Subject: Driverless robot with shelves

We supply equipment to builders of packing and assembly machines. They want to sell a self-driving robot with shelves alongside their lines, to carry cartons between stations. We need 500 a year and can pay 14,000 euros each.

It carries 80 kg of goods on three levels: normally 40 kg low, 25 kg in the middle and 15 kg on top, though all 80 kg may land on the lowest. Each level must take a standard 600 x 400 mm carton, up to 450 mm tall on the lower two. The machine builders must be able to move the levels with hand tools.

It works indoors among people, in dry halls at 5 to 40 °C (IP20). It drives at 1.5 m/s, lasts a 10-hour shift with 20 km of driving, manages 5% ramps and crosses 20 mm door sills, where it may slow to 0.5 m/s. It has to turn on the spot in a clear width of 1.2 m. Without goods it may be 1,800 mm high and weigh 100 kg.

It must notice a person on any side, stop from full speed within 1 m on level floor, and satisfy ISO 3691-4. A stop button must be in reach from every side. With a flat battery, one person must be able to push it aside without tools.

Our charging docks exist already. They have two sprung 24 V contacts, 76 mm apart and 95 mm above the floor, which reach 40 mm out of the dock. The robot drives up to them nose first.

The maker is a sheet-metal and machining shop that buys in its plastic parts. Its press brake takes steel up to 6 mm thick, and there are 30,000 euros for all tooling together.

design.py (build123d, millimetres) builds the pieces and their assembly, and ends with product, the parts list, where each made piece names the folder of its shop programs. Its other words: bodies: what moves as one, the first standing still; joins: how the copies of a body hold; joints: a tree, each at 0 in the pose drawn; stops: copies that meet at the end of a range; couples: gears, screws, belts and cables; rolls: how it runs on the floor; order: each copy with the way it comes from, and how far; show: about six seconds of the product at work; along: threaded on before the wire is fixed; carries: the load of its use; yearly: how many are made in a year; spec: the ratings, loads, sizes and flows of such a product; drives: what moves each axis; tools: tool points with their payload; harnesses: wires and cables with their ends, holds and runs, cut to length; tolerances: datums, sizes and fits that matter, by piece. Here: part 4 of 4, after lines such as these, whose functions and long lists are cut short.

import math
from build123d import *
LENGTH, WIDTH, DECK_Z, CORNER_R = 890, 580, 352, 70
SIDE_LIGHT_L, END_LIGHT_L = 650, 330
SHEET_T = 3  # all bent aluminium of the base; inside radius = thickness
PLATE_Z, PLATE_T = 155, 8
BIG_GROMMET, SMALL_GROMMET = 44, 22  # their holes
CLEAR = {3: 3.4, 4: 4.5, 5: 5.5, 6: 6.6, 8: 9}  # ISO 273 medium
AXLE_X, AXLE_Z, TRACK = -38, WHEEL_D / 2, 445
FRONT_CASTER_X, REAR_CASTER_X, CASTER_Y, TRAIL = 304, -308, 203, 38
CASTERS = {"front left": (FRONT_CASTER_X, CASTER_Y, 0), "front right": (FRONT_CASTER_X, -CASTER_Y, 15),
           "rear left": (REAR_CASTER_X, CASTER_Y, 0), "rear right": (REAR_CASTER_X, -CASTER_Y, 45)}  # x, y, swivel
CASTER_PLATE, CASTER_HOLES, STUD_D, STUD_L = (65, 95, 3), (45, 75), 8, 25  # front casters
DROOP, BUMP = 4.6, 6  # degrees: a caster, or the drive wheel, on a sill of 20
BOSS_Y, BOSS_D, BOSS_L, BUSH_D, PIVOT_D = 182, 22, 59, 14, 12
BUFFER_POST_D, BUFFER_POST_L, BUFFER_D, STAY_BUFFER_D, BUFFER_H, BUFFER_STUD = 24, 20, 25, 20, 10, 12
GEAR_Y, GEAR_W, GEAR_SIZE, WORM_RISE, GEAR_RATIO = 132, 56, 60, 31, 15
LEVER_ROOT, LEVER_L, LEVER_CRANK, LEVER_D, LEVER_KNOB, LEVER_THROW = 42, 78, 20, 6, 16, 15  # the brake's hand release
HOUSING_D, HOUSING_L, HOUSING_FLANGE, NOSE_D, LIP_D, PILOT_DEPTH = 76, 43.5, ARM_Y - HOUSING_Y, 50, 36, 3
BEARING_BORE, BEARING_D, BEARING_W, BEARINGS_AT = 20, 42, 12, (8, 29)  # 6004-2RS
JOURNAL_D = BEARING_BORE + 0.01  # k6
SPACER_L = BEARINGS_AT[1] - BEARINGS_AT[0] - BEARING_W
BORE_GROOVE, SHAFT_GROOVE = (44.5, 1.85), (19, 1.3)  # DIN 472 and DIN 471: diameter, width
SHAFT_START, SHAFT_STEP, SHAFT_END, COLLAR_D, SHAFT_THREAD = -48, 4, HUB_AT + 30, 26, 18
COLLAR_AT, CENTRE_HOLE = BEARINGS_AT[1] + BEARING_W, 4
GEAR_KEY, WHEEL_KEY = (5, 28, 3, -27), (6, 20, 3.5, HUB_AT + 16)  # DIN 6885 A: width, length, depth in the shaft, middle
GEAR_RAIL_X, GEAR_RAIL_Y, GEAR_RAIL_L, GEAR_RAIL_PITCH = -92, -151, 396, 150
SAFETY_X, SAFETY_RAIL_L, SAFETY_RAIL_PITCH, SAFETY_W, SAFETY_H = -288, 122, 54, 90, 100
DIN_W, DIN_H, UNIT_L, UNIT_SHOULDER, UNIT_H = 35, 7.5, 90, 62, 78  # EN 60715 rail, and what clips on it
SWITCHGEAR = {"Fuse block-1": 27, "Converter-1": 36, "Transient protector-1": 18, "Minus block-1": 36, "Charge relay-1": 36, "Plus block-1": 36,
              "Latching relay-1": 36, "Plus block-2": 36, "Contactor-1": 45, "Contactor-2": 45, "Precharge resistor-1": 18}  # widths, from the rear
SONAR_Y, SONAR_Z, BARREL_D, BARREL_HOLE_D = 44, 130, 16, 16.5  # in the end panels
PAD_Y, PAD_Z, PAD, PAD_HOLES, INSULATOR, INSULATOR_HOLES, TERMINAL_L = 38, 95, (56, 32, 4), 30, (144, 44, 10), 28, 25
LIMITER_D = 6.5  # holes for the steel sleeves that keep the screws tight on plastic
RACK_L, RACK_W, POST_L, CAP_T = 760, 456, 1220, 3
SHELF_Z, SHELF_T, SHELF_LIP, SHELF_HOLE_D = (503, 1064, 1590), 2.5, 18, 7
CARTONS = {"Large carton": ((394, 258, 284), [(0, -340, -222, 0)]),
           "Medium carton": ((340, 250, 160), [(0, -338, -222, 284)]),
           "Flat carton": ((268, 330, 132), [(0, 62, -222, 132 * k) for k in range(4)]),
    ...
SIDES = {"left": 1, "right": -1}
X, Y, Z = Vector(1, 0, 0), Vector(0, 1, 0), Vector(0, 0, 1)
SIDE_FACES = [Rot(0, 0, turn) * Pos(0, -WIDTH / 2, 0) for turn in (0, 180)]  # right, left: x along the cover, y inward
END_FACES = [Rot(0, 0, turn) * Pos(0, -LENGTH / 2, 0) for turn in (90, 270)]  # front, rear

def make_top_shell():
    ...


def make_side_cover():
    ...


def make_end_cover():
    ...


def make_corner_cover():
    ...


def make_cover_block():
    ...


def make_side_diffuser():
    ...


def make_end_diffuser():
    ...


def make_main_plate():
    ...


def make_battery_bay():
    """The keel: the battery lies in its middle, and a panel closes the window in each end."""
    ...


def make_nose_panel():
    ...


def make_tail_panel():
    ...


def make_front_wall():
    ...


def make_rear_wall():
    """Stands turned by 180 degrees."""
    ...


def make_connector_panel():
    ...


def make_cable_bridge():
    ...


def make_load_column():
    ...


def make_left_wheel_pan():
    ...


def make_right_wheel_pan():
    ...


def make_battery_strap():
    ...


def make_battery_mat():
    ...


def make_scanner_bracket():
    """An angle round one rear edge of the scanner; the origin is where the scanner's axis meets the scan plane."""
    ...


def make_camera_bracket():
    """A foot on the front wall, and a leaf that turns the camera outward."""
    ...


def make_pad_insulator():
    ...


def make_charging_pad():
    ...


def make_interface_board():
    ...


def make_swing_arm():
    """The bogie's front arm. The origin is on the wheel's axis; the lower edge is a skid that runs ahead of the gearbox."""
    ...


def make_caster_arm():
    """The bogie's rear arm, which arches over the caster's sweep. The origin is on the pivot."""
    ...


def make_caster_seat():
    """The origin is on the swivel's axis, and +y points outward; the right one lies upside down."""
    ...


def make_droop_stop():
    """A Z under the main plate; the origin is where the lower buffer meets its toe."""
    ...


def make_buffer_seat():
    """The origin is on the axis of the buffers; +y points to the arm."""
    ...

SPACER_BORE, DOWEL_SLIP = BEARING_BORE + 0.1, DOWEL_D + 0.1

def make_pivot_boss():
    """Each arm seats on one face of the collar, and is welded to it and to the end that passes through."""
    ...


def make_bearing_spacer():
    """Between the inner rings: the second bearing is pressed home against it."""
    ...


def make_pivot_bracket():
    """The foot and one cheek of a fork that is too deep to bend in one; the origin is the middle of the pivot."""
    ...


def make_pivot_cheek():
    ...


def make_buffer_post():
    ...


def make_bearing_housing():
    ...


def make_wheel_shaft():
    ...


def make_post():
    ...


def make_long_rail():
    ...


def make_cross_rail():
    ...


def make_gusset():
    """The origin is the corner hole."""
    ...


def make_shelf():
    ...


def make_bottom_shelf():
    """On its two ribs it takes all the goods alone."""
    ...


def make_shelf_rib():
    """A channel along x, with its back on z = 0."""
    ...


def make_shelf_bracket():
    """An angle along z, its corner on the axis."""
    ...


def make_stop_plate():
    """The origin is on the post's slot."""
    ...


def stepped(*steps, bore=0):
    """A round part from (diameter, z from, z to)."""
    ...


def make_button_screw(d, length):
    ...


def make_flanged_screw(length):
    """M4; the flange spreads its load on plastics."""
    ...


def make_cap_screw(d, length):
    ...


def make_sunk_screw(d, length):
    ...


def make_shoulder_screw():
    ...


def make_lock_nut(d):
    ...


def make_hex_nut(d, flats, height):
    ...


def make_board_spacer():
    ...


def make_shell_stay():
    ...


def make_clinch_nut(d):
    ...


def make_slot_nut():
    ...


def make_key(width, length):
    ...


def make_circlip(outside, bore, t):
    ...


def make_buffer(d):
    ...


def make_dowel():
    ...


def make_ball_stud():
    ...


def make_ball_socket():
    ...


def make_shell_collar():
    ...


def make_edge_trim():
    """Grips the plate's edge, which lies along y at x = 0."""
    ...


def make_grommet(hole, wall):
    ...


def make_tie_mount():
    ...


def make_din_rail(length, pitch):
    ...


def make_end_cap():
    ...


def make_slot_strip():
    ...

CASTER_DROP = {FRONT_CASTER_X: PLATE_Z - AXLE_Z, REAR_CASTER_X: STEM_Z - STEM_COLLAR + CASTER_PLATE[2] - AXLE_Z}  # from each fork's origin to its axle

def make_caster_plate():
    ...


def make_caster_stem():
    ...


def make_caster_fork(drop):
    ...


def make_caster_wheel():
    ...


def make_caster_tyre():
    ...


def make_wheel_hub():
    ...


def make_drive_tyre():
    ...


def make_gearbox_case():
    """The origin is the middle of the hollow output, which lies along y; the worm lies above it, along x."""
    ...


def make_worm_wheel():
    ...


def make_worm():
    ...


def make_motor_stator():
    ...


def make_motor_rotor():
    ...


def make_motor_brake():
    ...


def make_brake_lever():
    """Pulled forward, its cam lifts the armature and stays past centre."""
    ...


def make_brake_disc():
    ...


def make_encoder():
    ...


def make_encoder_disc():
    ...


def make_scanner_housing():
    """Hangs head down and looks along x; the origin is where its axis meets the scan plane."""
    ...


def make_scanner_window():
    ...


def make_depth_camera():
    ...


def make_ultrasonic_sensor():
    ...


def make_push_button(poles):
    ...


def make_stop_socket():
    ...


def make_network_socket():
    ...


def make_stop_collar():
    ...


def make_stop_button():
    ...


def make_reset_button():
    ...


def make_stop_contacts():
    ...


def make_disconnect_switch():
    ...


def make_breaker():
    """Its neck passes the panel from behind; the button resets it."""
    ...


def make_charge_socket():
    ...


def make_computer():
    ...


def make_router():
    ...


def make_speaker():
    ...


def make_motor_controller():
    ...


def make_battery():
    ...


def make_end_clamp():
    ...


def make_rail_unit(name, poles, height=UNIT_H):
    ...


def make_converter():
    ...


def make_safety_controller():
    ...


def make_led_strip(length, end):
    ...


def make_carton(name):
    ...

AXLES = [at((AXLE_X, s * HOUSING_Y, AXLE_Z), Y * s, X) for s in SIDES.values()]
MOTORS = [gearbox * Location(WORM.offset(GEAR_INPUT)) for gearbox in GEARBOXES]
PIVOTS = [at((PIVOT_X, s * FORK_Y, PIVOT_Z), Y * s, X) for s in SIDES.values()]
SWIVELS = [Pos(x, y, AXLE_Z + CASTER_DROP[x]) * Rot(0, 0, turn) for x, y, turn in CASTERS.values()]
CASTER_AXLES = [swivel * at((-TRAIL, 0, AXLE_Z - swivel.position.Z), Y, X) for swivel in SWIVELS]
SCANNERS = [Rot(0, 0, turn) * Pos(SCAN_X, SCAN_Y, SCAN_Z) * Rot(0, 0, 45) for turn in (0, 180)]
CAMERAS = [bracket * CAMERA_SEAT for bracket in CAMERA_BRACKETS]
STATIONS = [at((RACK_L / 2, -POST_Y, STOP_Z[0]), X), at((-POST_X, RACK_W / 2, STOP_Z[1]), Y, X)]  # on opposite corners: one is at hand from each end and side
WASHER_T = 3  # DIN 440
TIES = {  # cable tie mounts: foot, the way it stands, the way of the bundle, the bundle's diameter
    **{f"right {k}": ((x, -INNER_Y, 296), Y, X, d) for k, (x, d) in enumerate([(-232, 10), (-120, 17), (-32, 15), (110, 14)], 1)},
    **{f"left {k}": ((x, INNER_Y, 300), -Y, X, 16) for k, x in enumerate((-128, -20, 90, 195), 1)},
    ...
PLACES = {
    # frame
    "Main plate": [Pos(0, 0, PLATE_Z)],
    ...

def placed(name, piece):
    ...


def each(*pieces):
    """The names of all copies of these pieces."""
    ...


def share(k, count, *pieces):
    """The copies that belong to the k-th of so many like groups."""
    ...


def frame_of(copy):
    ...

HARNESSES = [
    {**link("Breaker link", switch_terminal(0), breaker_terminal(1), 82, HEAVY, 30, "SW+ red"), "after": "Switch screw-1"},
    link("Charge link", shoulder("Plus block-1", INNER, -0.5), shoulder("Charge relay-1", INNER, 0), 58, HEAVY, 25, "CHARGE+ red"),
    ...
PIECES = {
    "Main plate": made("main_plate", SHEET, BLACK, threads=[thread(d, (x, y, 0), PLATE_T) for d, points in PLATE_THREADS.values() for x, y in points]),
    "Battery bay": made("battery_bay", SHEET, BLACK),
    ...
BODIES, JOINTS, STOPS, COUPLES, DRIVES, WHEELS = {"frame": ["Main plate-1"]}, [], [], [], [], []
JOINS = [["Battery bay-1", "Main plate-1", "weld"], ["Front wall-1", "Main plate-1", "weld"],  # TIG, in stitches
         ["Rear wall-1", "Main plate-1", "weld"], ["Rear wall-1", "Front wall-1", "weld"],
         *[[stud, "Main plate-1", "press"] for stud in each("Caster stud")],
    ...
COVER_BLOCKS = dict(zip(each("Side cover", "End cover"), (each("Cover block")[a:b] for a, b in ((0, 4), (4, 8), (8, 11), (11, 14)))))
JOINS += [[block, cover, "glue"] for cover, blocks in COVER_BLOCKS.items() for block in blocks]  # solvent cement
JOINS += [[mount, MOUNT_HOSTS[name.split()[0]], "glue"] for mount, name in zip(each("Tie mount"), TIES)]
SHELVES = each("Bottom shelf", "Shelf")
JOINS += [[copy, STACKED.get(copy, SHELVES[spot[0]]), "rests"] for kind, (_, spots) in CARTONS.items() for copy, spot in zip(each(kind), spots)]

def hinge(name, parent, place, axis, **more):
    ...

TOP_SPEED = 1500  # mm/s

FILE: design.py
for k, side in enumerate(SIDES):
    n, arm, wheel, rotor, lever = k + 1, f"{side} bogie", f"{side} wheel", f"{side} rotor", f"{side} brake lever"
    BODIES[arm] = share(k, 2, "Swing arm", "Pivot boss", "Pivot bush", "Caster arm", "Caster seat", "Rear caster stem, thread lock", "Buffer seat", "Buffer post",
                        "Rebound buffer", "Bump buffer", "Bearing housing", "Housing screw, thread lock", "Bearing outer ring", "Bore circlip", "Gearbox case",
                        "Motor stator", "Motor screw, thread lock", "Motor brake", "Brake screw, thread lock", "Encoder", "Encoder screw")
    BODIES[wheel] = share(k, 2, "Wheel shaft", "Bearing inner ring", "Bearing spacer", "Shaft circlip", "Gearbox key", "Wheel key", "Worm wheel", "Wheel hub", "Drive tyre", "Wheel washer", "Wheel screw, thread lock")
    BODIES[rotor] = share(k, 2, "Motor rotor", "Worm", "Brake disc", "Encoder disc")
    BODIES[lever] = share(k, 2, "Brake lever")
    JOINTS += [hinge(arm, "frame", PIVOTS[k], -Y, range=[-DROOP, BUMP]), hinge(wheel, arm, AXLES[k], Y), hinge(rotor, arm, MOTORS[k], X),
               hinge(lever, arm, PLACES["Brake lever"][k], Z * -SIDES[side], range=[0, LEVER_THROW], holds_by=[f"Brake lever-{n}", f"Motor brake-{n}"])]
    STOPS += [{"joint": arm, "at": BUMP, "between": [f"Bump buffer-{n}", "Main plate-1"]},
              {"joint": arm, "at": -DROOP, "between": [f"Rebound buffer-{n}", f"Droop stop-{n}"]}]
    COUPLES.append({"follows": rotor, "drive": wheel, "ratio": GEAR_RATIO, "between": [f"Worm-{n}", f"Worm wheel-{n}"], "unit": True})
    DRIVES.append({"joint": wheel, "by": [f"Motor stator-{n}", f"Motor rotor-{n}"], "rated": 8, "peak": 20,  # 0.68 N m x 15 at 80%
                   "speed": round(math.degrees(TOP_SPEED / AXLE_Z)), "brake": True})
    WHEELS.append([wheel, f"Drive tyre-{n}"])
    JOINS += [*[[copy, f"Swing arm-{n}", "weld"] for copy in share(k, 2, "Pivot boss", "Buffer seat")],  # MAG fillets
              *[[copy, f"Caster arm-{n}", "weld"] for copy in share(k, 2, "Pivot boss", "Caster seat")],
              [f"Pivot cheek-{n}", f"Pivot bracket-{n}", "weld"], [f"Shaft circlip-{n}", f"Wheel shaft-{n}", "snap"],
              *[[bush, f"Pivot boss-{n}", "press"] for bush in share(k, 2, "Pivot bush")],
              *[[ring, f"Wheel shaft-{n}", "press"] for ring in share(k, 2, "Bearing inner ring")]]  # the outer rings slide in, between lip and circlip

for k, (corner, carrier) in enumerate(zip(CASTERS, ("frame", "frame", "left bogie", "right bogie"))):
    swivel, wheel = f"{corner} caster swivel", f"{corner} caster wheel"
    fork, rim, tyre = (each(f"Caster {part}", f"Rear caster {part}")[k] for part in ("fork", "wheel", "tyre"))
    BODIES[swivel], BODIES[wheel] = [fork], [rim, tyre]
    JOINTS += [hinge(swivel, carrier, SWIVELS[k], Z), hinge(wheel, swivel, CASTER_AXLES[k], Plane(CASTER_AXLES[k]).z_dir)]
    WHEELS.append([wheel, tyre])


# ---------------------------------------------------------------- order of assembly

def put(copies, way=None, travel=0):
    return {"put": copies, **({"from": list(way), "travel": travel} if way is not None else {})}


def led(copies, *moves):
    return {"put": copies, "path": [list(move) for move in moves]}


def driven(copies, travel, then=None):
    """Steps that bring screws, nuts and the like in along their own axes; "then" leads on from there to the outside."""
    ways = {}
    for copy in copies:
        ways.setdefault(tuple(round(v, 6) + 0 for v in frame_of(copy).z_dir), []).append(copy)
    return [put(names, way, travel) if then is None else led(names, Vector(way) * travel, then) for way, names in ways.items()]


def group(name, *steps):
    return {"group": name, "steps": list(steps)}


def mounts_on(*hosts):
    return [mount for mount, name in zip(each("Tie mount"), TIES) if name.split()[0] in hosts]


def drive_steps(k, side):
    out = Y * SIDES[side]

    def own(*pieces):
        return share(k, 2, *pieces)

    inner, outer = (share(2 * k + i, 4, "Bearing outer ring", "Bearing inner ring") for i in (0, 1))
    return [group(f"{side} arm", put(own("Caster arm")), put(own("Caster seat"), Z, 40), put(own("Pivot boss"), -out, 80), put(own("Swing arm"), -out, 60), put(own("Buffer seat"), out, 80),
                  *driven(own("Pivot bush"), 80), put(own("Buffer post"), Z, 80), put(own("Rebound buffer"), -Z, 100), put(own("Bump buffer"), Z, 60)),
            group(f"{side} shaft", put(own("Wheel shaft")), put(outer, -out, 100), put(own("Bearing spacer"), -out, 100), put(inner, -out, 100), put(own("Shaft circlip"), -out, 80)),
            group(f"{side} axle", put(own("Bearing housing")), put([f"@{side} shaft"], -out, 100), put(own("Bore circlip"), -out, 80), put(own("Gearbox key", "Wheel key"), X, 60)),
            group(f"{side} gearmotor", put(own("Gearbox case", "Worm wheel", "Worm")), put(own("Motor stator", "Motor rotor"), X, 60), put(own("Motor screw, thread lock"), -X, 120),
                  put(own("Motor brake", "Brake lever", "Brake disc"), X, 60), put(own("Brake screw, thread lock"), X, 60), put(own("Encoder", "Encoder disc"), X, 40), put(own("Encoder screw"), X, 40)),
            group(f"{side} drive", put([f"@{side} arm"]), put([f"@{side} axle"], -out, 140), put([f"@{side} gearmotor"], -out, 140), put(own("Housing screw, thread lock"), out, 120),
                  put(own("Wheel hub", "Drive tyre"), out, 80), put(own("Wheel washer"), out, 40), put(own("Wheel screw, thread lock"), out, 40)),
            group(f"{side} fork", put(own("Pivot bracket")), put(own("Pivot cheek"), -Z, 130)), put([f"@{side} fork"], -Z, 180), put(own("Bracket screw, thread lock"), -Z, 180),
            put([f"@{side} drive"], -Z, 180), put(own("Pivot screw"), out, 140), led(own("Pivot nut"), out * -20, Z * -80),
            put(own("Droop stop"), -Z, 180), put(own("Droop stop screw, thread lock"), -Z, 180)]


def sensor_steps(k):
    def own(*pieces):
        return share(k, 2, *pieces)

    look, aim = Plane(SCANNERS[k]).x_dir, Plane(CAMERAS[k]).z_dir
    angles = [f"scanner angle {2 * k + i}" for i in (1, 2)]
    return [*[group(name, put(share(2 * k + i, 4, "Scanner bracket")), put(share(2 * k + i, 4, "Scanner nut"), look, 60)) for i, name in enumerate(angles)],
            group(f"scanner {k + 1}", put(own("Safety scanner", "Scanner window")), *[put(["@" + name], Z.cross(look) * s, 80) for name, s in zip(angles, SIDES.values())],
                  *driven(own("Scanner screw, thread lock"), 40)),
            led([f"@scanner {k + 1}"], look * 2, Z * 200), *driven(own("Seat screw, thread lock"), 110, Z * 160),
            group(f"camera {k + 1}", put(own("Camera bracket")), put(own("Depth camera"), aim, 40), put(own("Camera screw, thread lock"), -aim, 80)),
            put([f"@camera {k + 1}"], X, 120)]


def skirt_steps(cover, face, tube, strip):
    along, out = Plane(face).x_dir, -Plane(face).y_dir
    return [group(cover.lower(), put([cover]), put(COVER_BLOCKS[cover], -out, 40)), put(["@" + cover.lower()], out, 80),
            group(tube.lower(), put([tube]), put([strip], along, SIDE_LIGHT_L + 10)), led(["@" + tube.lower()], out * -1, Z * 12, out * 80)]


def shelf_steps(k, shelf):
    return [put(share(k, 3, "Shelf slot nut"), Z, POST_L), put(share(k, 3, "Shelf bracket"), Z, POST_L), *driven(share(k, 3, "Post screw, thread lock"), 60, Z * POST_L),
            put([shelf], Z, POST_L), put(share(k, 3, "Shelf screw"), Z, POST_L),
            *[led(share(2 * k + i, 6, "Shelf nut"), Z * -40, X * way) for i, way in enumerate((100, -100))]]


def station_steps(k):
    def own(*pieces):
        return share(k, 2, *pieces)

    out, s = Plane(STATIONS[k]).z_dir, (1, -1)[k]
    return [put(own("Stop plate"), out, 100), put(own("Stop plate screw, thread lock"), out, 100), put(own("Stop contact block"), -out, LENGTH),
            put(own("Stop button collar", "Emergency stop button"), out, 100), put(own("Reset button"), out, 100), led(own("Slot strip"), X * -30 * s, Y * -100 * s)]


PANEL_NUTS = dict(zip(each("Ultrasonic sensor", "Brake release button", "Power button", "Stop socket", "Breaker"), each("Panel nut")))


def panel_steps(*copies):
    """Each goes through its hole, and takes its nut."""
    return [*driven(copies, 60), *driven([PANEL_NUTS[copy] for copy in copies], 60)]


ORDER = [
    group("bay", put(each("Battery bay")), *driven(each("Bay nut"), 20, Z * 120)),
    group("front wall", put(each("Front wall")), *driven(each("Wall nut"), 100, Z * 160)),
    put(each("Main plate")), put(each("Caster stud"), Z, 40), put(["@bay"], -Z, 120), put(["@front wall"], Z, 200), put(each("Rear wall"), Z, 200),
    put(each("Bracket dowel"), -Z, 160), put(each("Ball stud socket"), Z, 200),
    *driven(each("Shell stay"), 100), *driven(each("Stay screw, thread lock"), 80, Z * 200), *driven(each("Stay buffer"), 40),
    put(each("Load column"), Z, 220), put(each("Column washer"), -Z, 160), put(each("Column screw, thread lock"), -Z, 180),
    put(each("Plate grommet"), Z, 220), *driven(each("Router grommet", "Wall grommet"), 100),
    *[step for k, side in enumerate(SIDES) for step in drive_steps(k, side)],
    put(each("Left wheel pan", "Right wheel pan"), -Z, 180), put(each("Pan screw, thread lock"), -Z, 180),
    group("service corner", put(["Corner cover-3"]), put(each("Corner ball stud"), Z, 60), put(each("Ball stud nut"), -Z, 20)),
    put(["Corner cover-1", "Corner cover-2", "Corner cover-4"], -Z, 200), put(each("Corner screw"), -Z, 180), put(["@service corner"], -Z, 200),
    *[put(share(k, 2, "Caster plate", "Caster fork", "Caster wheel", "Caster tyre"), -Z, 160) for k in range(2)],
    *[put(share(k, 2, "Rear caster stem, thread lock", "Rear caster fork", "Rear caster wheel", "Rear caster tyre"), -Z, 180) for k in range(2)],
    led(each("Caster nut")[7::8], Z * -15, Y * -100), put([nut for k, nut in enumerate(each("Caster nut"), 1) if k % 8], -Z, 160),
    led(mounts_on("nose"), Z * 5, X * -160, Z * 300), led(mounts_on("tail"), Z * 5, X * 160, Z * 300),
    put(mounts_on("front", "rear", "motor", "computer"), Z, 200), *driven(mounts_on("left", "right"), 5, Z * 200),
    # sensors and electronics
    *sensor_steps(0), *sensor_steps(1), put(each("Camera bracket screw, thread lock"), X, 100),
    put(each("Switchgear rail", "Safety rail", "Computer", "Motor controller", "Board spacer", "Charge socket"), Z, 320),
    *driven(each("Battery mat"), 20, Z * 320), *[led([trim], X * way, Z * 220) for trim, way in zip(each("Edge trim"), (-20, 20))],
    put(each("Rail screw, thread lock", "Unit screw, thread lock", "Socket screw"), Z, 220),
    put(each("Interface board"), Z, 220), put(each("Board screw"), Z, 220),
    *[put([module], Z, 220) for module in (*SWITCHGEAR, "Safety controller-1")], put(each("End clamp"), Z, 220),
    put(each("Router", "Speaker"), Y, 100), put(each("Outboard screw"), Y, 100),
    group("panel", put(each("Connector panel")), *driven(share(0, 2, "Brace nut"), 15, Z * -40), *panel_steps(*each("Stop socket")),
          put(each("Network socket"), Z, 40), put(each("Network socket nut"), -Z, 50), *driven(mounts_on("panel"), 20)),
    group("bridge", put(each("Cable bridge")), *driven(share(1, 2, "Brace nut"), 15, Z * -40), *driven(mounts_on("bridge"), 20)),
    put(["@panel"], Z, 60), put(["@bridge"], Z, 60), *driven(each("Brace screw, thread lock"), 100),
    # covers
    *[step for parts in zip(COVER_BLOCKS, SIDE_FACES + END_FACES, each("Side diffuser", "End diffuser"), each("Side LED strip", "End LED strip")) for step in skirt_steps(*parts)],
    put(each("Cover screw"), Z, 200),  # the looms go in now, while the bay is open
    # the end panels are built on the bench, and take their leads in front of the bay
    *[group(f"pad {k + 1}", put(share(k, 2, "Charging pad")), put(share(k, 2, "Contact screw, thread lock"), X, 40), put(share(k, 2, "Pad terminal"), -X, 40)) for k in range(2)],
    group("pads", put(each("Pad insulator")), put(each("Insulator sleeve"), X, 20), put(["@pad 1"], X, 60), put(["@pad 2"], X, 60),
          put(each("Pad screw"), X, 40), put(each("Pad nut"), -X, 30)),
    group("nose", put(each("Nose panel")), put(share(0, 2, "End panel nut"), -X, 20), *panel_steps(*share(0, 2, "Ultrasonic sensor")),
          put(["@pads"], X, 60), put(each("Insulator screw"), X, 60), put(each("Terminal screw, thread lock"), -X, 40)),
    group("tail", put(each("Tail panel")), put(share(1, 2, "End panel nut"), X, 20), *panel_steps(*share(1, 2, "Ultrasonic sensor"), "Brake release button-1", "Power button-1"),
          put(each("Breaker"), X, 60), put([PANEL_NUTS["Breaker-1"]], -X, 40), put(each("Disconnect switch"), -X, 80), put(each("Switch screw"), -X, 60)),
    put(["@nose"], X, 80), put(["@tail"], -X, 140), *driven(each("End panel screw, thread lock"), 60),
    put(each("Battery"), Z, 320), put(each("Battery strap"), Z, 220), put(each("Strap screw, thread lock"), Z, 220),
    put(each("Top shell"), Z, 160), put(each("Shell collar"), Z, 20),
    # rack
    group("rack", put(each("Cross rail")), *[put([rail], Y * s, 60) for rail, s in zip(each("Long rail"), SIDES.values())],
          put(share(0, 2, "Rail slot nut"), X, 120), put(share(1, 2, "Rail slot nut"), -X, 120), put(each("Post"), Z, 60),
          put(each("Post slot nut")[0:8:2], Z, POST_L), put(each("Post slot nut")[1:8:2], Z, POST_L),
          *[put([nut], Z, POST_L) for nut in sorted(each("Post slot nut")[8:], key=lambda nut: frame_of(nut).origin.Z)],
          put(each("Gusset")[0::2], Y, 40), put(each("Gusset")[1::2], -Y, 40), *driven(each("Corner bolt, thread lock", "Gusset screw, thread lock"), 80)),
    put(["@rack"], Z, 60), put(each("Deck washer"), Z, POST_L + 20), put(each("Deck bolt, thread lock"), Z, POST_L + 80),
    group("ribbed shelf", put(each("Bottom shelf")), put(each("Shelf rib"), -Z, 40), put(each("Rib screw"), Z, 40), put(each("Rib nut"), -Z, 40)),
    *driven(mounts_on("rail", "cross"), 10, Z * (POST_L + 40)), *shelf_steps(0, "@ribbed shelf"), *shelf_steps(1, "Shelf-1"),
    *station_steps(0), *station_steps(1), *shelf_steps(2, "Shelf-2"), *driven(each("End cap"), 100),
    # load
    *[led([copy], Z * (SHELF_LIP - 1), Y * (WIDTH if y > -100 else -WIDTH)) for kind, (_, spots) in CARTONS.items() for copy, (_, _, y, _) in zip(each(kind), spots)]]

if __name__ == "__main__":
    assembly = Compound(children=[
        *placed("Main plate", make_main_plate()),  # Main plate
        *placed("Battery bay", make_battery_bay()),  # Battery bay
        *placed("Front wall", make_front_wall()),  # Front wall
        *placed("Rear wall", make_rear_wall()),  # Rear wall
        *placed("Bay nut", make_clinch_nut(4)),  # Bay nut
        *placed("Nose panel", make_nose_panel()),  # Nose panel
        *placed("Tail panel", make_tail_panel()),  # Tail panel
        *placed("End panel nut", make_clinch_nut(4)),  # End panel nut
        *placed("End panel screw, thread lock", make_button_screw(4, 10)),  # End panel screw, thread lock
        *placed("Wall nut", make_clinch_nut(4)),  # Wall nut
        *placed("Load column", make_load_column()),  # Load column
        *placed("Column washer", stepped((28, 0, WASHER_T), bore=9)),  # Column washer
        *placed("Column screw, thread lock", make_cap_screw(8, 20)),  # Column screw, thread lock
        *placed("Connector panel", make_connector_panel()),  # Connector panel
        *placed("Cable bridge", make_cable_bridge()),  # Cable bridge
        *placed("Brace nut", make_clinch_nut(4)),  # Brace nut
        *placed("Brace screw, thread lock", make_button_screw(4, 10)),  # Brace screw, thread lock
        *placed("Left wheel pan", make_left_wheel_pan()),  # Left wheel pan
        *placed("Right wheel pan", make_right_wheel_pan()),  # Right wheel pan
        *placed("Pan screw, thread lock", make_button_screw(5, 12)),  # Pan screw, thread lock
        *placed("Plate grommet", make_grommet(BIG_GROMMET, PLATE_T)),  # Plate grommet
        *placed("Router grommet", make_grommet(BIG_GROMMET, SHEET_T)),  # Router grommet
        *placed("Wall grommet", make_grommet(SMALL_GROMMET, SHEET_T)),  # Wall grommet
        *placed("Tie mount", make_tie_mount()),  # Tie mount
        *placed("Caster plate", make_caster_plate()),  # Caster plate
        *placed("Caster fork", make_caster_fork(CASTER_DROP[FRONT_CASTER_X])),  # Caster fork
        *placed("Caster wheel", make_caster_wheel()),  # Caster wheel
        *placed("Caster tyre", make_caster_tyre()),  # Caster tyre
        *placed("Rear caster stem, thread lock", make_caster_stem()),  # Rear caster stem, thread lock
        *placed("Rear caster fork", make_caster_fork(CASTER_DROP[REAR_CASTER_X])),  # Rear caster fork
        *placed("Rear caster wheel", make_caster_wheel()),  # Rear caster wheel
        *placed("Rear caster tyre", make_caster_tyre()),  # Rear caster tyre
        *placed("Caster stud", stepped((STUD_D, 0, STUD_L))),  # Caster stud
        *placed("Caster nut", make_lock_nut(8)),  # Caster nut
        *placed("Pivot bracket", make_pivot_bracket()),  # Pivot bracket
        *placed("Pivot cheek", make_pivot_cheek()),  # Pivot cheek
        *placed("Bracket screw, thread lock", make_button_screw(5, 12)),  # Bracket screw, thread lock
        *placed("Bracket dowel", make_dowel()),  # Bracket dowel
        *placed("Pivot screw", make_shoulder_screw()),  # Pivot screw
        *placed("Pivot nut", make_lock_nut(10)),  # Pivot nut
        *placed("Pivot boss", make_pivot_boss()),  # Pivot boss
        *placed("Pivot bush", stepped((BUSH_D + 0.06, -12, 0), (20, 0, 1), bore=PIVOT_D + 0.04)),  # Pivot bush
        *placed("Swing arm", make_swing_arm()),  # Swing arm
        *placed("Caster arm", make_caster_arm()),  # Caster arm
        *placed("Caster seat", make_caster_seat()),  # Caster seat
        *placed("Droop stop", make_droop_stop()),  # Droop stop
        *placed("Droop stop screw, thread lock", make_button_screw(5, 14)),  # Droop stop screw, thread lock
        *placed("Buffer seat", make_buffer_seat()),  # Buffer seat
        *placed("Buffer post", make_buffer_post()),  # Buffer post
        *placed("Rebound buffer", make_buffer(BUFFER_D)),  # Rebound buffer
        *placed("Bump buffer", make_buffer(BUFFER_D)),  # Bump buffer
        *placed("Bearing housing", make_bearing_housing()),  # Bearing housing
        *placed("Housing screw, thread lock", make_cap_screw(6, 45)),  # Housing screw, thread lock
        *placed("Bearing outer ring", stepped((BEARING_D, 0, BEARING_W), bore=27.1)),  # Bearing outer ring
        *placed("Bearing inner ring", stepped((27, 0, BEARING_W), bore=BEARING_BORE)),  # Bearing inner ring
        *placed("Bearing spacer", make_bearing_spacer()),  # Bearing spacer
        *placed("Bore circlip", make_circlip(BORE_GROOVE[0], 37, 1.75)),  # Bore circlip
        *placed("Shaft circlip", make_circlip(24, SHAFT_GROOVE[0], 1.2)),  # Shaft circlip
        *placed("Wheel shaft", make_wheel_shaft()),  # Wheel shaft
        *placed("Gearbox key", make_key(*GEAR_KEY[:2])),  # Gearbox key
        *placed("Wheel key", make_key(*WHEEL_KEY[:2])),  # Wheel key
        *placed("Wheel hub", make_wheel_hub()),  # Wheel hub
        *placed("Drive tyre", make_drive_tyre()),  # Drive tyre
        *placed("Wheel washer", stepped((28, 0, WASHER_T), bore=9)),  # Wheel washer
        *placed("Wheel screw, thread lock", make_cap_screw(8, 20)),  # Wheel screw, thread lock
        *placed("Gearbox case", make_gearbox_case()),  # Gearbox case
        *placed("Worm wheel", make_worm_wheel()),  # Worm wheel
        *placed("Worm", make_worm()),  # Worm
        *placed("Motor stator", make_motor_stator()),  # Motor stator
        *placed("Motor rotor", make_motor_rotor()),  # Motor rotor
        *placed("Motor screw, thread lock", make_cap_screw(5, 16)),  # Motor screw, thread lock
        *placed("Motor brake", make_motor_brake()),  # Motor brake
        *placed("Brake lever", make_brake_lever()),  # Brake lever
        *placed("Brake disc", make_brake_disc()),  # Brake disc
        *placed("Brake screw, thread lock", make_cap_screw(3, 20)),  # Brake screw, thread lock
        *placed("Encoder", make_encoder()),  # Encoder
        *placed("Encoder disc", make_encoder_disc()),  # Encoder disc
        *placed("Encoder screw", make_button_screw(3, 8)),  # Encoder screw
        *placed("Battery mat", make_battery_mat()),  # Battery mat
        *placed("Edge trim", make_edge_trim()),  # Edge trim
        *placed("Battery", make_battery()),  # Battery
        *placed("Battery strap", make_battery_strap()),  # Battery strap
        *placed("Strap screw, thread lock", make_button_screw(5, 12)),  # Strap screw, thread lock
        *placed("Switchgear rail", make_din_rail(GEAR_RAIL_L, GEAR_RAIL_PITCH)),  # Switchgear rail
        *placed("Safety rail", make_din_rail(SAFETY_RAIL_L, SAFETY_RAIL_PITCH)),  # Safety rail
        *placed("Rail screw, thread lock", make_button_screw(4, 8)),  # Rail screw, thread lock
        *placed("Fuse block", make_rail_unit("Fuse block", 2)),  # Fuse block
        *placed("Converter", make_converter()),  # Converter
        *placed("Transient protector", make_rail_unit("Transient protector", 2)),  # Transient protector
        *placed("Minus block", make_rail_unit("Minus block", 4, UNIT_SHOULDER + 3)),  # Minus block
        *placed("Charge relay", make_rail_unit("Charge relay", 1)),  # Charge relay
        *placed("Breaker", make_breaker()),  # Breaker
        *placed("Latching relay", make_rail_unit("Latching relay", 1)),  # Latching relay
        *placed("Plus block", make_rail_unit("Plus block", 4, UNIT_SHOULDER + 3)),  # Plus block
        *placed("Contactor", make_rail_unit("Contactor", 2)),  # Contactor
        *placed("Precharge resistor", make_rail_unit("Precharge resistor", 1)),  # Precharge resistor
        *placed("Safety controller", make_safety_controller()),  # Safety controller
        *placed("End clamp", make_end_clamp()),  # End clamp
        *placed("Computer", make_computer()),  # Computer
        *placed("Motor controller", make_motor_controller()),  # Motor controller
        *placed("Unit screw, thread lock", make_button_screw(4, 10)),  # Unit screw, thread lock
        *placed("Board spacer", make_board_spacer()),  # Board spacer
        *placed("Interface board", make_interface_board()),  # Interface board
        *placed("Board screw", make_button_screw(3, 8)),  # Board screw
        *placed("Router", make_router()),  # Router
        *placed("Speaker", make_speaker()),  # Speaker
        *placed("Outboard screw", make_button_screw(4, 8)),  # Outboard screw
        *placed("Disconnect switch", make_disconnect_switch()),  # Disconnect switch
        *placed("Switch screw", make_button_screw(4, 10)),  # Switch screw
        *placed("Power button", make_push_button(4)),  # Power button
        *placed("Brake release button", make_push_button(2)),  # Brake release button
        *placed("Panel nut", make_hex_nut(BARREL_D, 19, 4)),  # Panel nut
        *placed("Stop socket", make_stop_socket()),  # Stop socket
        *placed("Network socket", make_network_socket()),  # Network socket
        *placed("Network socket nut", make_hex_nut(22, 27, 5)),  # Network socket nut
        *placed("Charge socket", make_charge_socket()),  # Charge socket
        *placed("Socket screw", make_cap_screw(3, 20)),  # Socket screw
        *placed("Pad insulator", make_pad_insulator()),  # Pad insulator
        *placed("Insulator sleeve", stepped((LIMITER_D - 0.1, 0, INSULATOR[2]), bore=CLEAR[4])),  # Insulator sleeve
        *placed("Insulator screw", make_button_screw(4, 16)),  # Insulator screw
        *placed("Charging pad", make_charging_pad()),  # Charging pad
        *placed("Pad screw", make_sunk_screw(4, 20)),  # Pad screw
        *placed("Pad nut", make_lock_nut(4)),  # Pad nut
        *placed("Contact screw, thread lock", make_sunk_screw(4, 12)),  # Contact screw, thread lock
        *placed("Pad terminal", make_hex_nut(4, 8, TERMINAL_L)),  # Pad terminal
        *placed("Terminal screw, thread lock", make_button_screw(4, 8)),  # Terminal screw, thread lock
        *placed("Scanner bracket", make_scanner_bracket()),  # Scanner bracket
        *placed("Safety scanner", make_scanner_housing()),  # Safety scanner
        *placed("Scanner window", make_scanner_window()),  # Scanner window
        *placed("Scanner nut", make_clinch_nut(5)),  # Scanner nut
        *placed("Seat screw, thread lock", make_button_screw(5, 10)),  # Seat screw, thread lock
        *placed("Scanner screw, thread lock", make_button_screw(5, 12)),  # Scanner screw, thread lock
        *placed("Camera bracket", make_camera_bracket()),  # Camera bracket
        *placed("Depth camera", make_depth_camera()),  # Depth camera
        *placed("Camera screw, thread lock", make_button_screw(3, 6)),  # Camera screw, thread lock
        *placed("Camera bracket screw, thread lock", make_button_screw(4, 10)),  # Camera bracket screw, thread lock
        *placed("Ultrasonic sensor", make_ultrasonic_sensor()),  # Ultrasonic sensor
        *placed("Top shell", make_top_shell()),  # Top shell
        *placed("Shell collar", make_shell_collar()),  # Shell collar
        *placed("Shell stay", make_shell_stay()),  # Shell stay
        *placed("Stay buffer", make_buffer(STAY_BUFFER_D)),  # Stay buffer
        *placed("Stay screw, thread lock", make_button_screw(6, 16)),  # Stay screw, thread lock
        *placed("Side cover", make_side_cover()),  # Side cover
        *placed("End cover", make_end_cover()),  # End cover
        *placed("Cover block", make_cover_block()),  # Cover block
        *placed("Cover screw", make_flanged_screw(20)),  # Cover screw
        *placed("Corner cover", make_corner_cover()),  # Corner cover
        *placed("Corner screw", make_flanged_screw(8)),  # Corner screw
        *placed("Corner ball stud", make_ball_stud()),  # Corner ball stud
        *placed("Ball stud nut", make_lock_nut(4)),  # Ball stud nut
        *placed("Ball stud socket", make_ball_socket()),  # Ball stud socket
        *placed("Side diffuser", make_side_diffuser()),  # Side diffuser
        *placed("End diffuser", make_end_diffuser()),  # End diffuser
        *placed("Side LED strip", make_led_strip(SIDE_LIGHT_L, 1)),  # Side LED strip
        *placed("End LED strip", make_led_strip(END_LIGHT_L, -1)),  # End LED strip
        *placed("Long rail", make_long_rail()),  # Long rail
        *placed("Cross rail", make_cross_rail()),  # Cross rail
        *placed("Deck washer", stepped((28, 0, WASHER_T), bore=9)),  # Deck washer
        *placed("Deck bolt, thread lock", make_cap_screw(8, 55)),  # Deck bolt, thread lock
        *placed("Post", make_post()),  # Post
        *placed("Gusset", make_gusset()),  # Gusset
        *placed("Corner bolt, thread lock", make_button_screw(8, 60)),  # Corner bolt, thread lock
        *placed("Gusset screw, thread lock", make_button_screw(8, 16)),  # Gusset screw, thread lock
        *placed("Rail slot nut", make_slot_nut()),  # Rail slot nut
        *placed("Post slot nut", make_slot_nut()),  # Post slot nut
        *placed("Bottom shelf", make_bottom_shelf()),  # Bottom shelf
        *placed("Shelf rib", make_shelf_rib()),  # Shelf rib
        *placed("Rib screw", make_button_screw(6, 16)),  # Rib screw
        *placed("Rib nut", make_lock_nut(6)),  # Rib nut
        *placed("Shelf", make_shelf()),  # Shelf
        *placed("Shelf bracket", make_shelf_bracket()),  # Shelf bracket
        *placed("Shelf slot nut", make_slot_nut()),  # Shelf slot nut
        *placed("Post screw, thread lock", make_button_screw(8, 16)),  # Post screw, thread lock
        *placed("Shelf screw", make_button_screw(6, 16)),  # Shelf screw
        *placed("Shelf nut", make_lock_nut(6)),  # Shelf nut
        *placed("End cap", make_end_cap()),  # End cap
        *placed("Stop plate", make_stop_plate()),  # Stop plate
        *placed("Stop plate screw, thread lock", make_button_screw(8, 16)),  # Stop plate screw, thread lock
        *placed("Stop button collar", make_stop_collar()),  # Stop button collar
        *placed("Emergency stop button", make_stop_button()),  # Emergency stop button
        *placed("Reset button", make_reset_button()),  # Reset button
        *placed("Stop contact block", make_stop_contacts()),  # Stop contact block
        *placed("Slot strip", make_slot_strip()),  # Slot strip
        *placed("Large carton", make_carton("Large carton")),  # Large carton
        *placed("Medium carton", make_carton("Medium carton")),  # Medium carton
        *placed("Flat carton", make_carton("Flat carton")),  # Flat carton
        *placed("Tall carton", make_carton("Tall carton")),  # Tall carton
        *placed("White flat carton", make_carton("White flat carton")),  # White flat carton
        *placed("White carton", make_carton("White carton")),  # White carton
        *placed("Small carton", make_carton("Small carton")),  # Small carton
        *placed("Parts carton", make_carton("Parts carton")),  # Parts carton
        *placed("Rear carton", make_carton("Rear carton")),  # Rear carton
        *placed("Corner carton", make_carton("Corner carton")),  # Corner carton
    ])


def casters_toward(heading):
    return {f"{corner} caster swivel": heading - turn for corner, (_, _, turn) in CASTERS.items()}


def ring_face(inside, outside, z):
    return [-(inside + outside) / 4, 0, z]


TOLERANCES = {  # each circlip has 0.1 over the bearings and their spacer
    "Wheel shaft": {"datums": [ring_face(JOURNAL_D, COLLAR_D, COLLAR_AT)],
                    "features": [{"at": [-JOURNAL_D / 2, 0, BEARINGS_AT[1]], "size": "js6", "ra": 0.8},
                                 {"at": ring_face(SHAFT_GROOVE[0], JOURNAL_D, BEARINGS_AT[0] - SHAFT_GROOVE[1]), "place": 0.05}]},
    "Bearing housing": {"datums": [ring_face(LIP_D, BEARING_D, COLLAR_AT)],
                        "features": [{"at": [BEARING_D / 2, 0, BEARINGS_AT[1]], "size": "H7"},
                                     {"at": ring_face(BEARING_D, BORE_GROOVE[0], BEARINGS_AT[0] - BORE_GROOVE[1]), "place": 0.05}]},
    "Bearing spacer": {"datums": [ring_face(SPACER_BORE, COLLAR_D, 0)], "features": [{"at": ring_face(SPACER_BORE, COLLAR_D, SPACER_L), "place": 0.04}]}}
GOODS_KG = 80
product = {
    "name": "Shelf-carrying autonomous mobile robot",
    "yearly": 500,
    "pieces": PIECES, "bodies": BODIES, "joins": JOINS, "joints": JOINTS, "stops": STOPS, "couples": COUPLES, "drives": DRIVES,
    "rolls": {"along": [1, 0, 0], "wheels": WHEELS},
    "tools": [{"on": "Bottom shelf-1", "at": [0, 0, SHELF_Z[0] + SHELF_T], "payload_kg": GOODS_KG}],
    "carries": [{"on": [shelf], "newtons": newtons} for shelf, newtons in zip(SHELVES, (400, 250, 150))],
    "tolerances": TOLERANCES,
    "harnesses": HARNESSES,
    "order": ORDER,
    "show": [{"move": {"roll": 150, **casters_toward(0)}, "seconds": 0.8}, {"move": {"roll": 1000}, "seconds": 2},
             {"move": {"roll": 800, **casters_toward(180)}, "seconds": 1.2}, {"move": {"roll": 200}, "seconds": 2}],
    "spec": {"size": [LENGTH, WIDTH, None], "grams": 89000,  # the base's 67 kg, and an estimated 22 kg for the rack
             "volts": 24, "watts": 95, "run_hours": 10, "ip": 20, "celsius": [5, 40],
             "loads": [{"on": "Bottom shelf-1", "newtons": round(9.81 * GOODS_KG), "way": [0, 0, -1]}]},
}
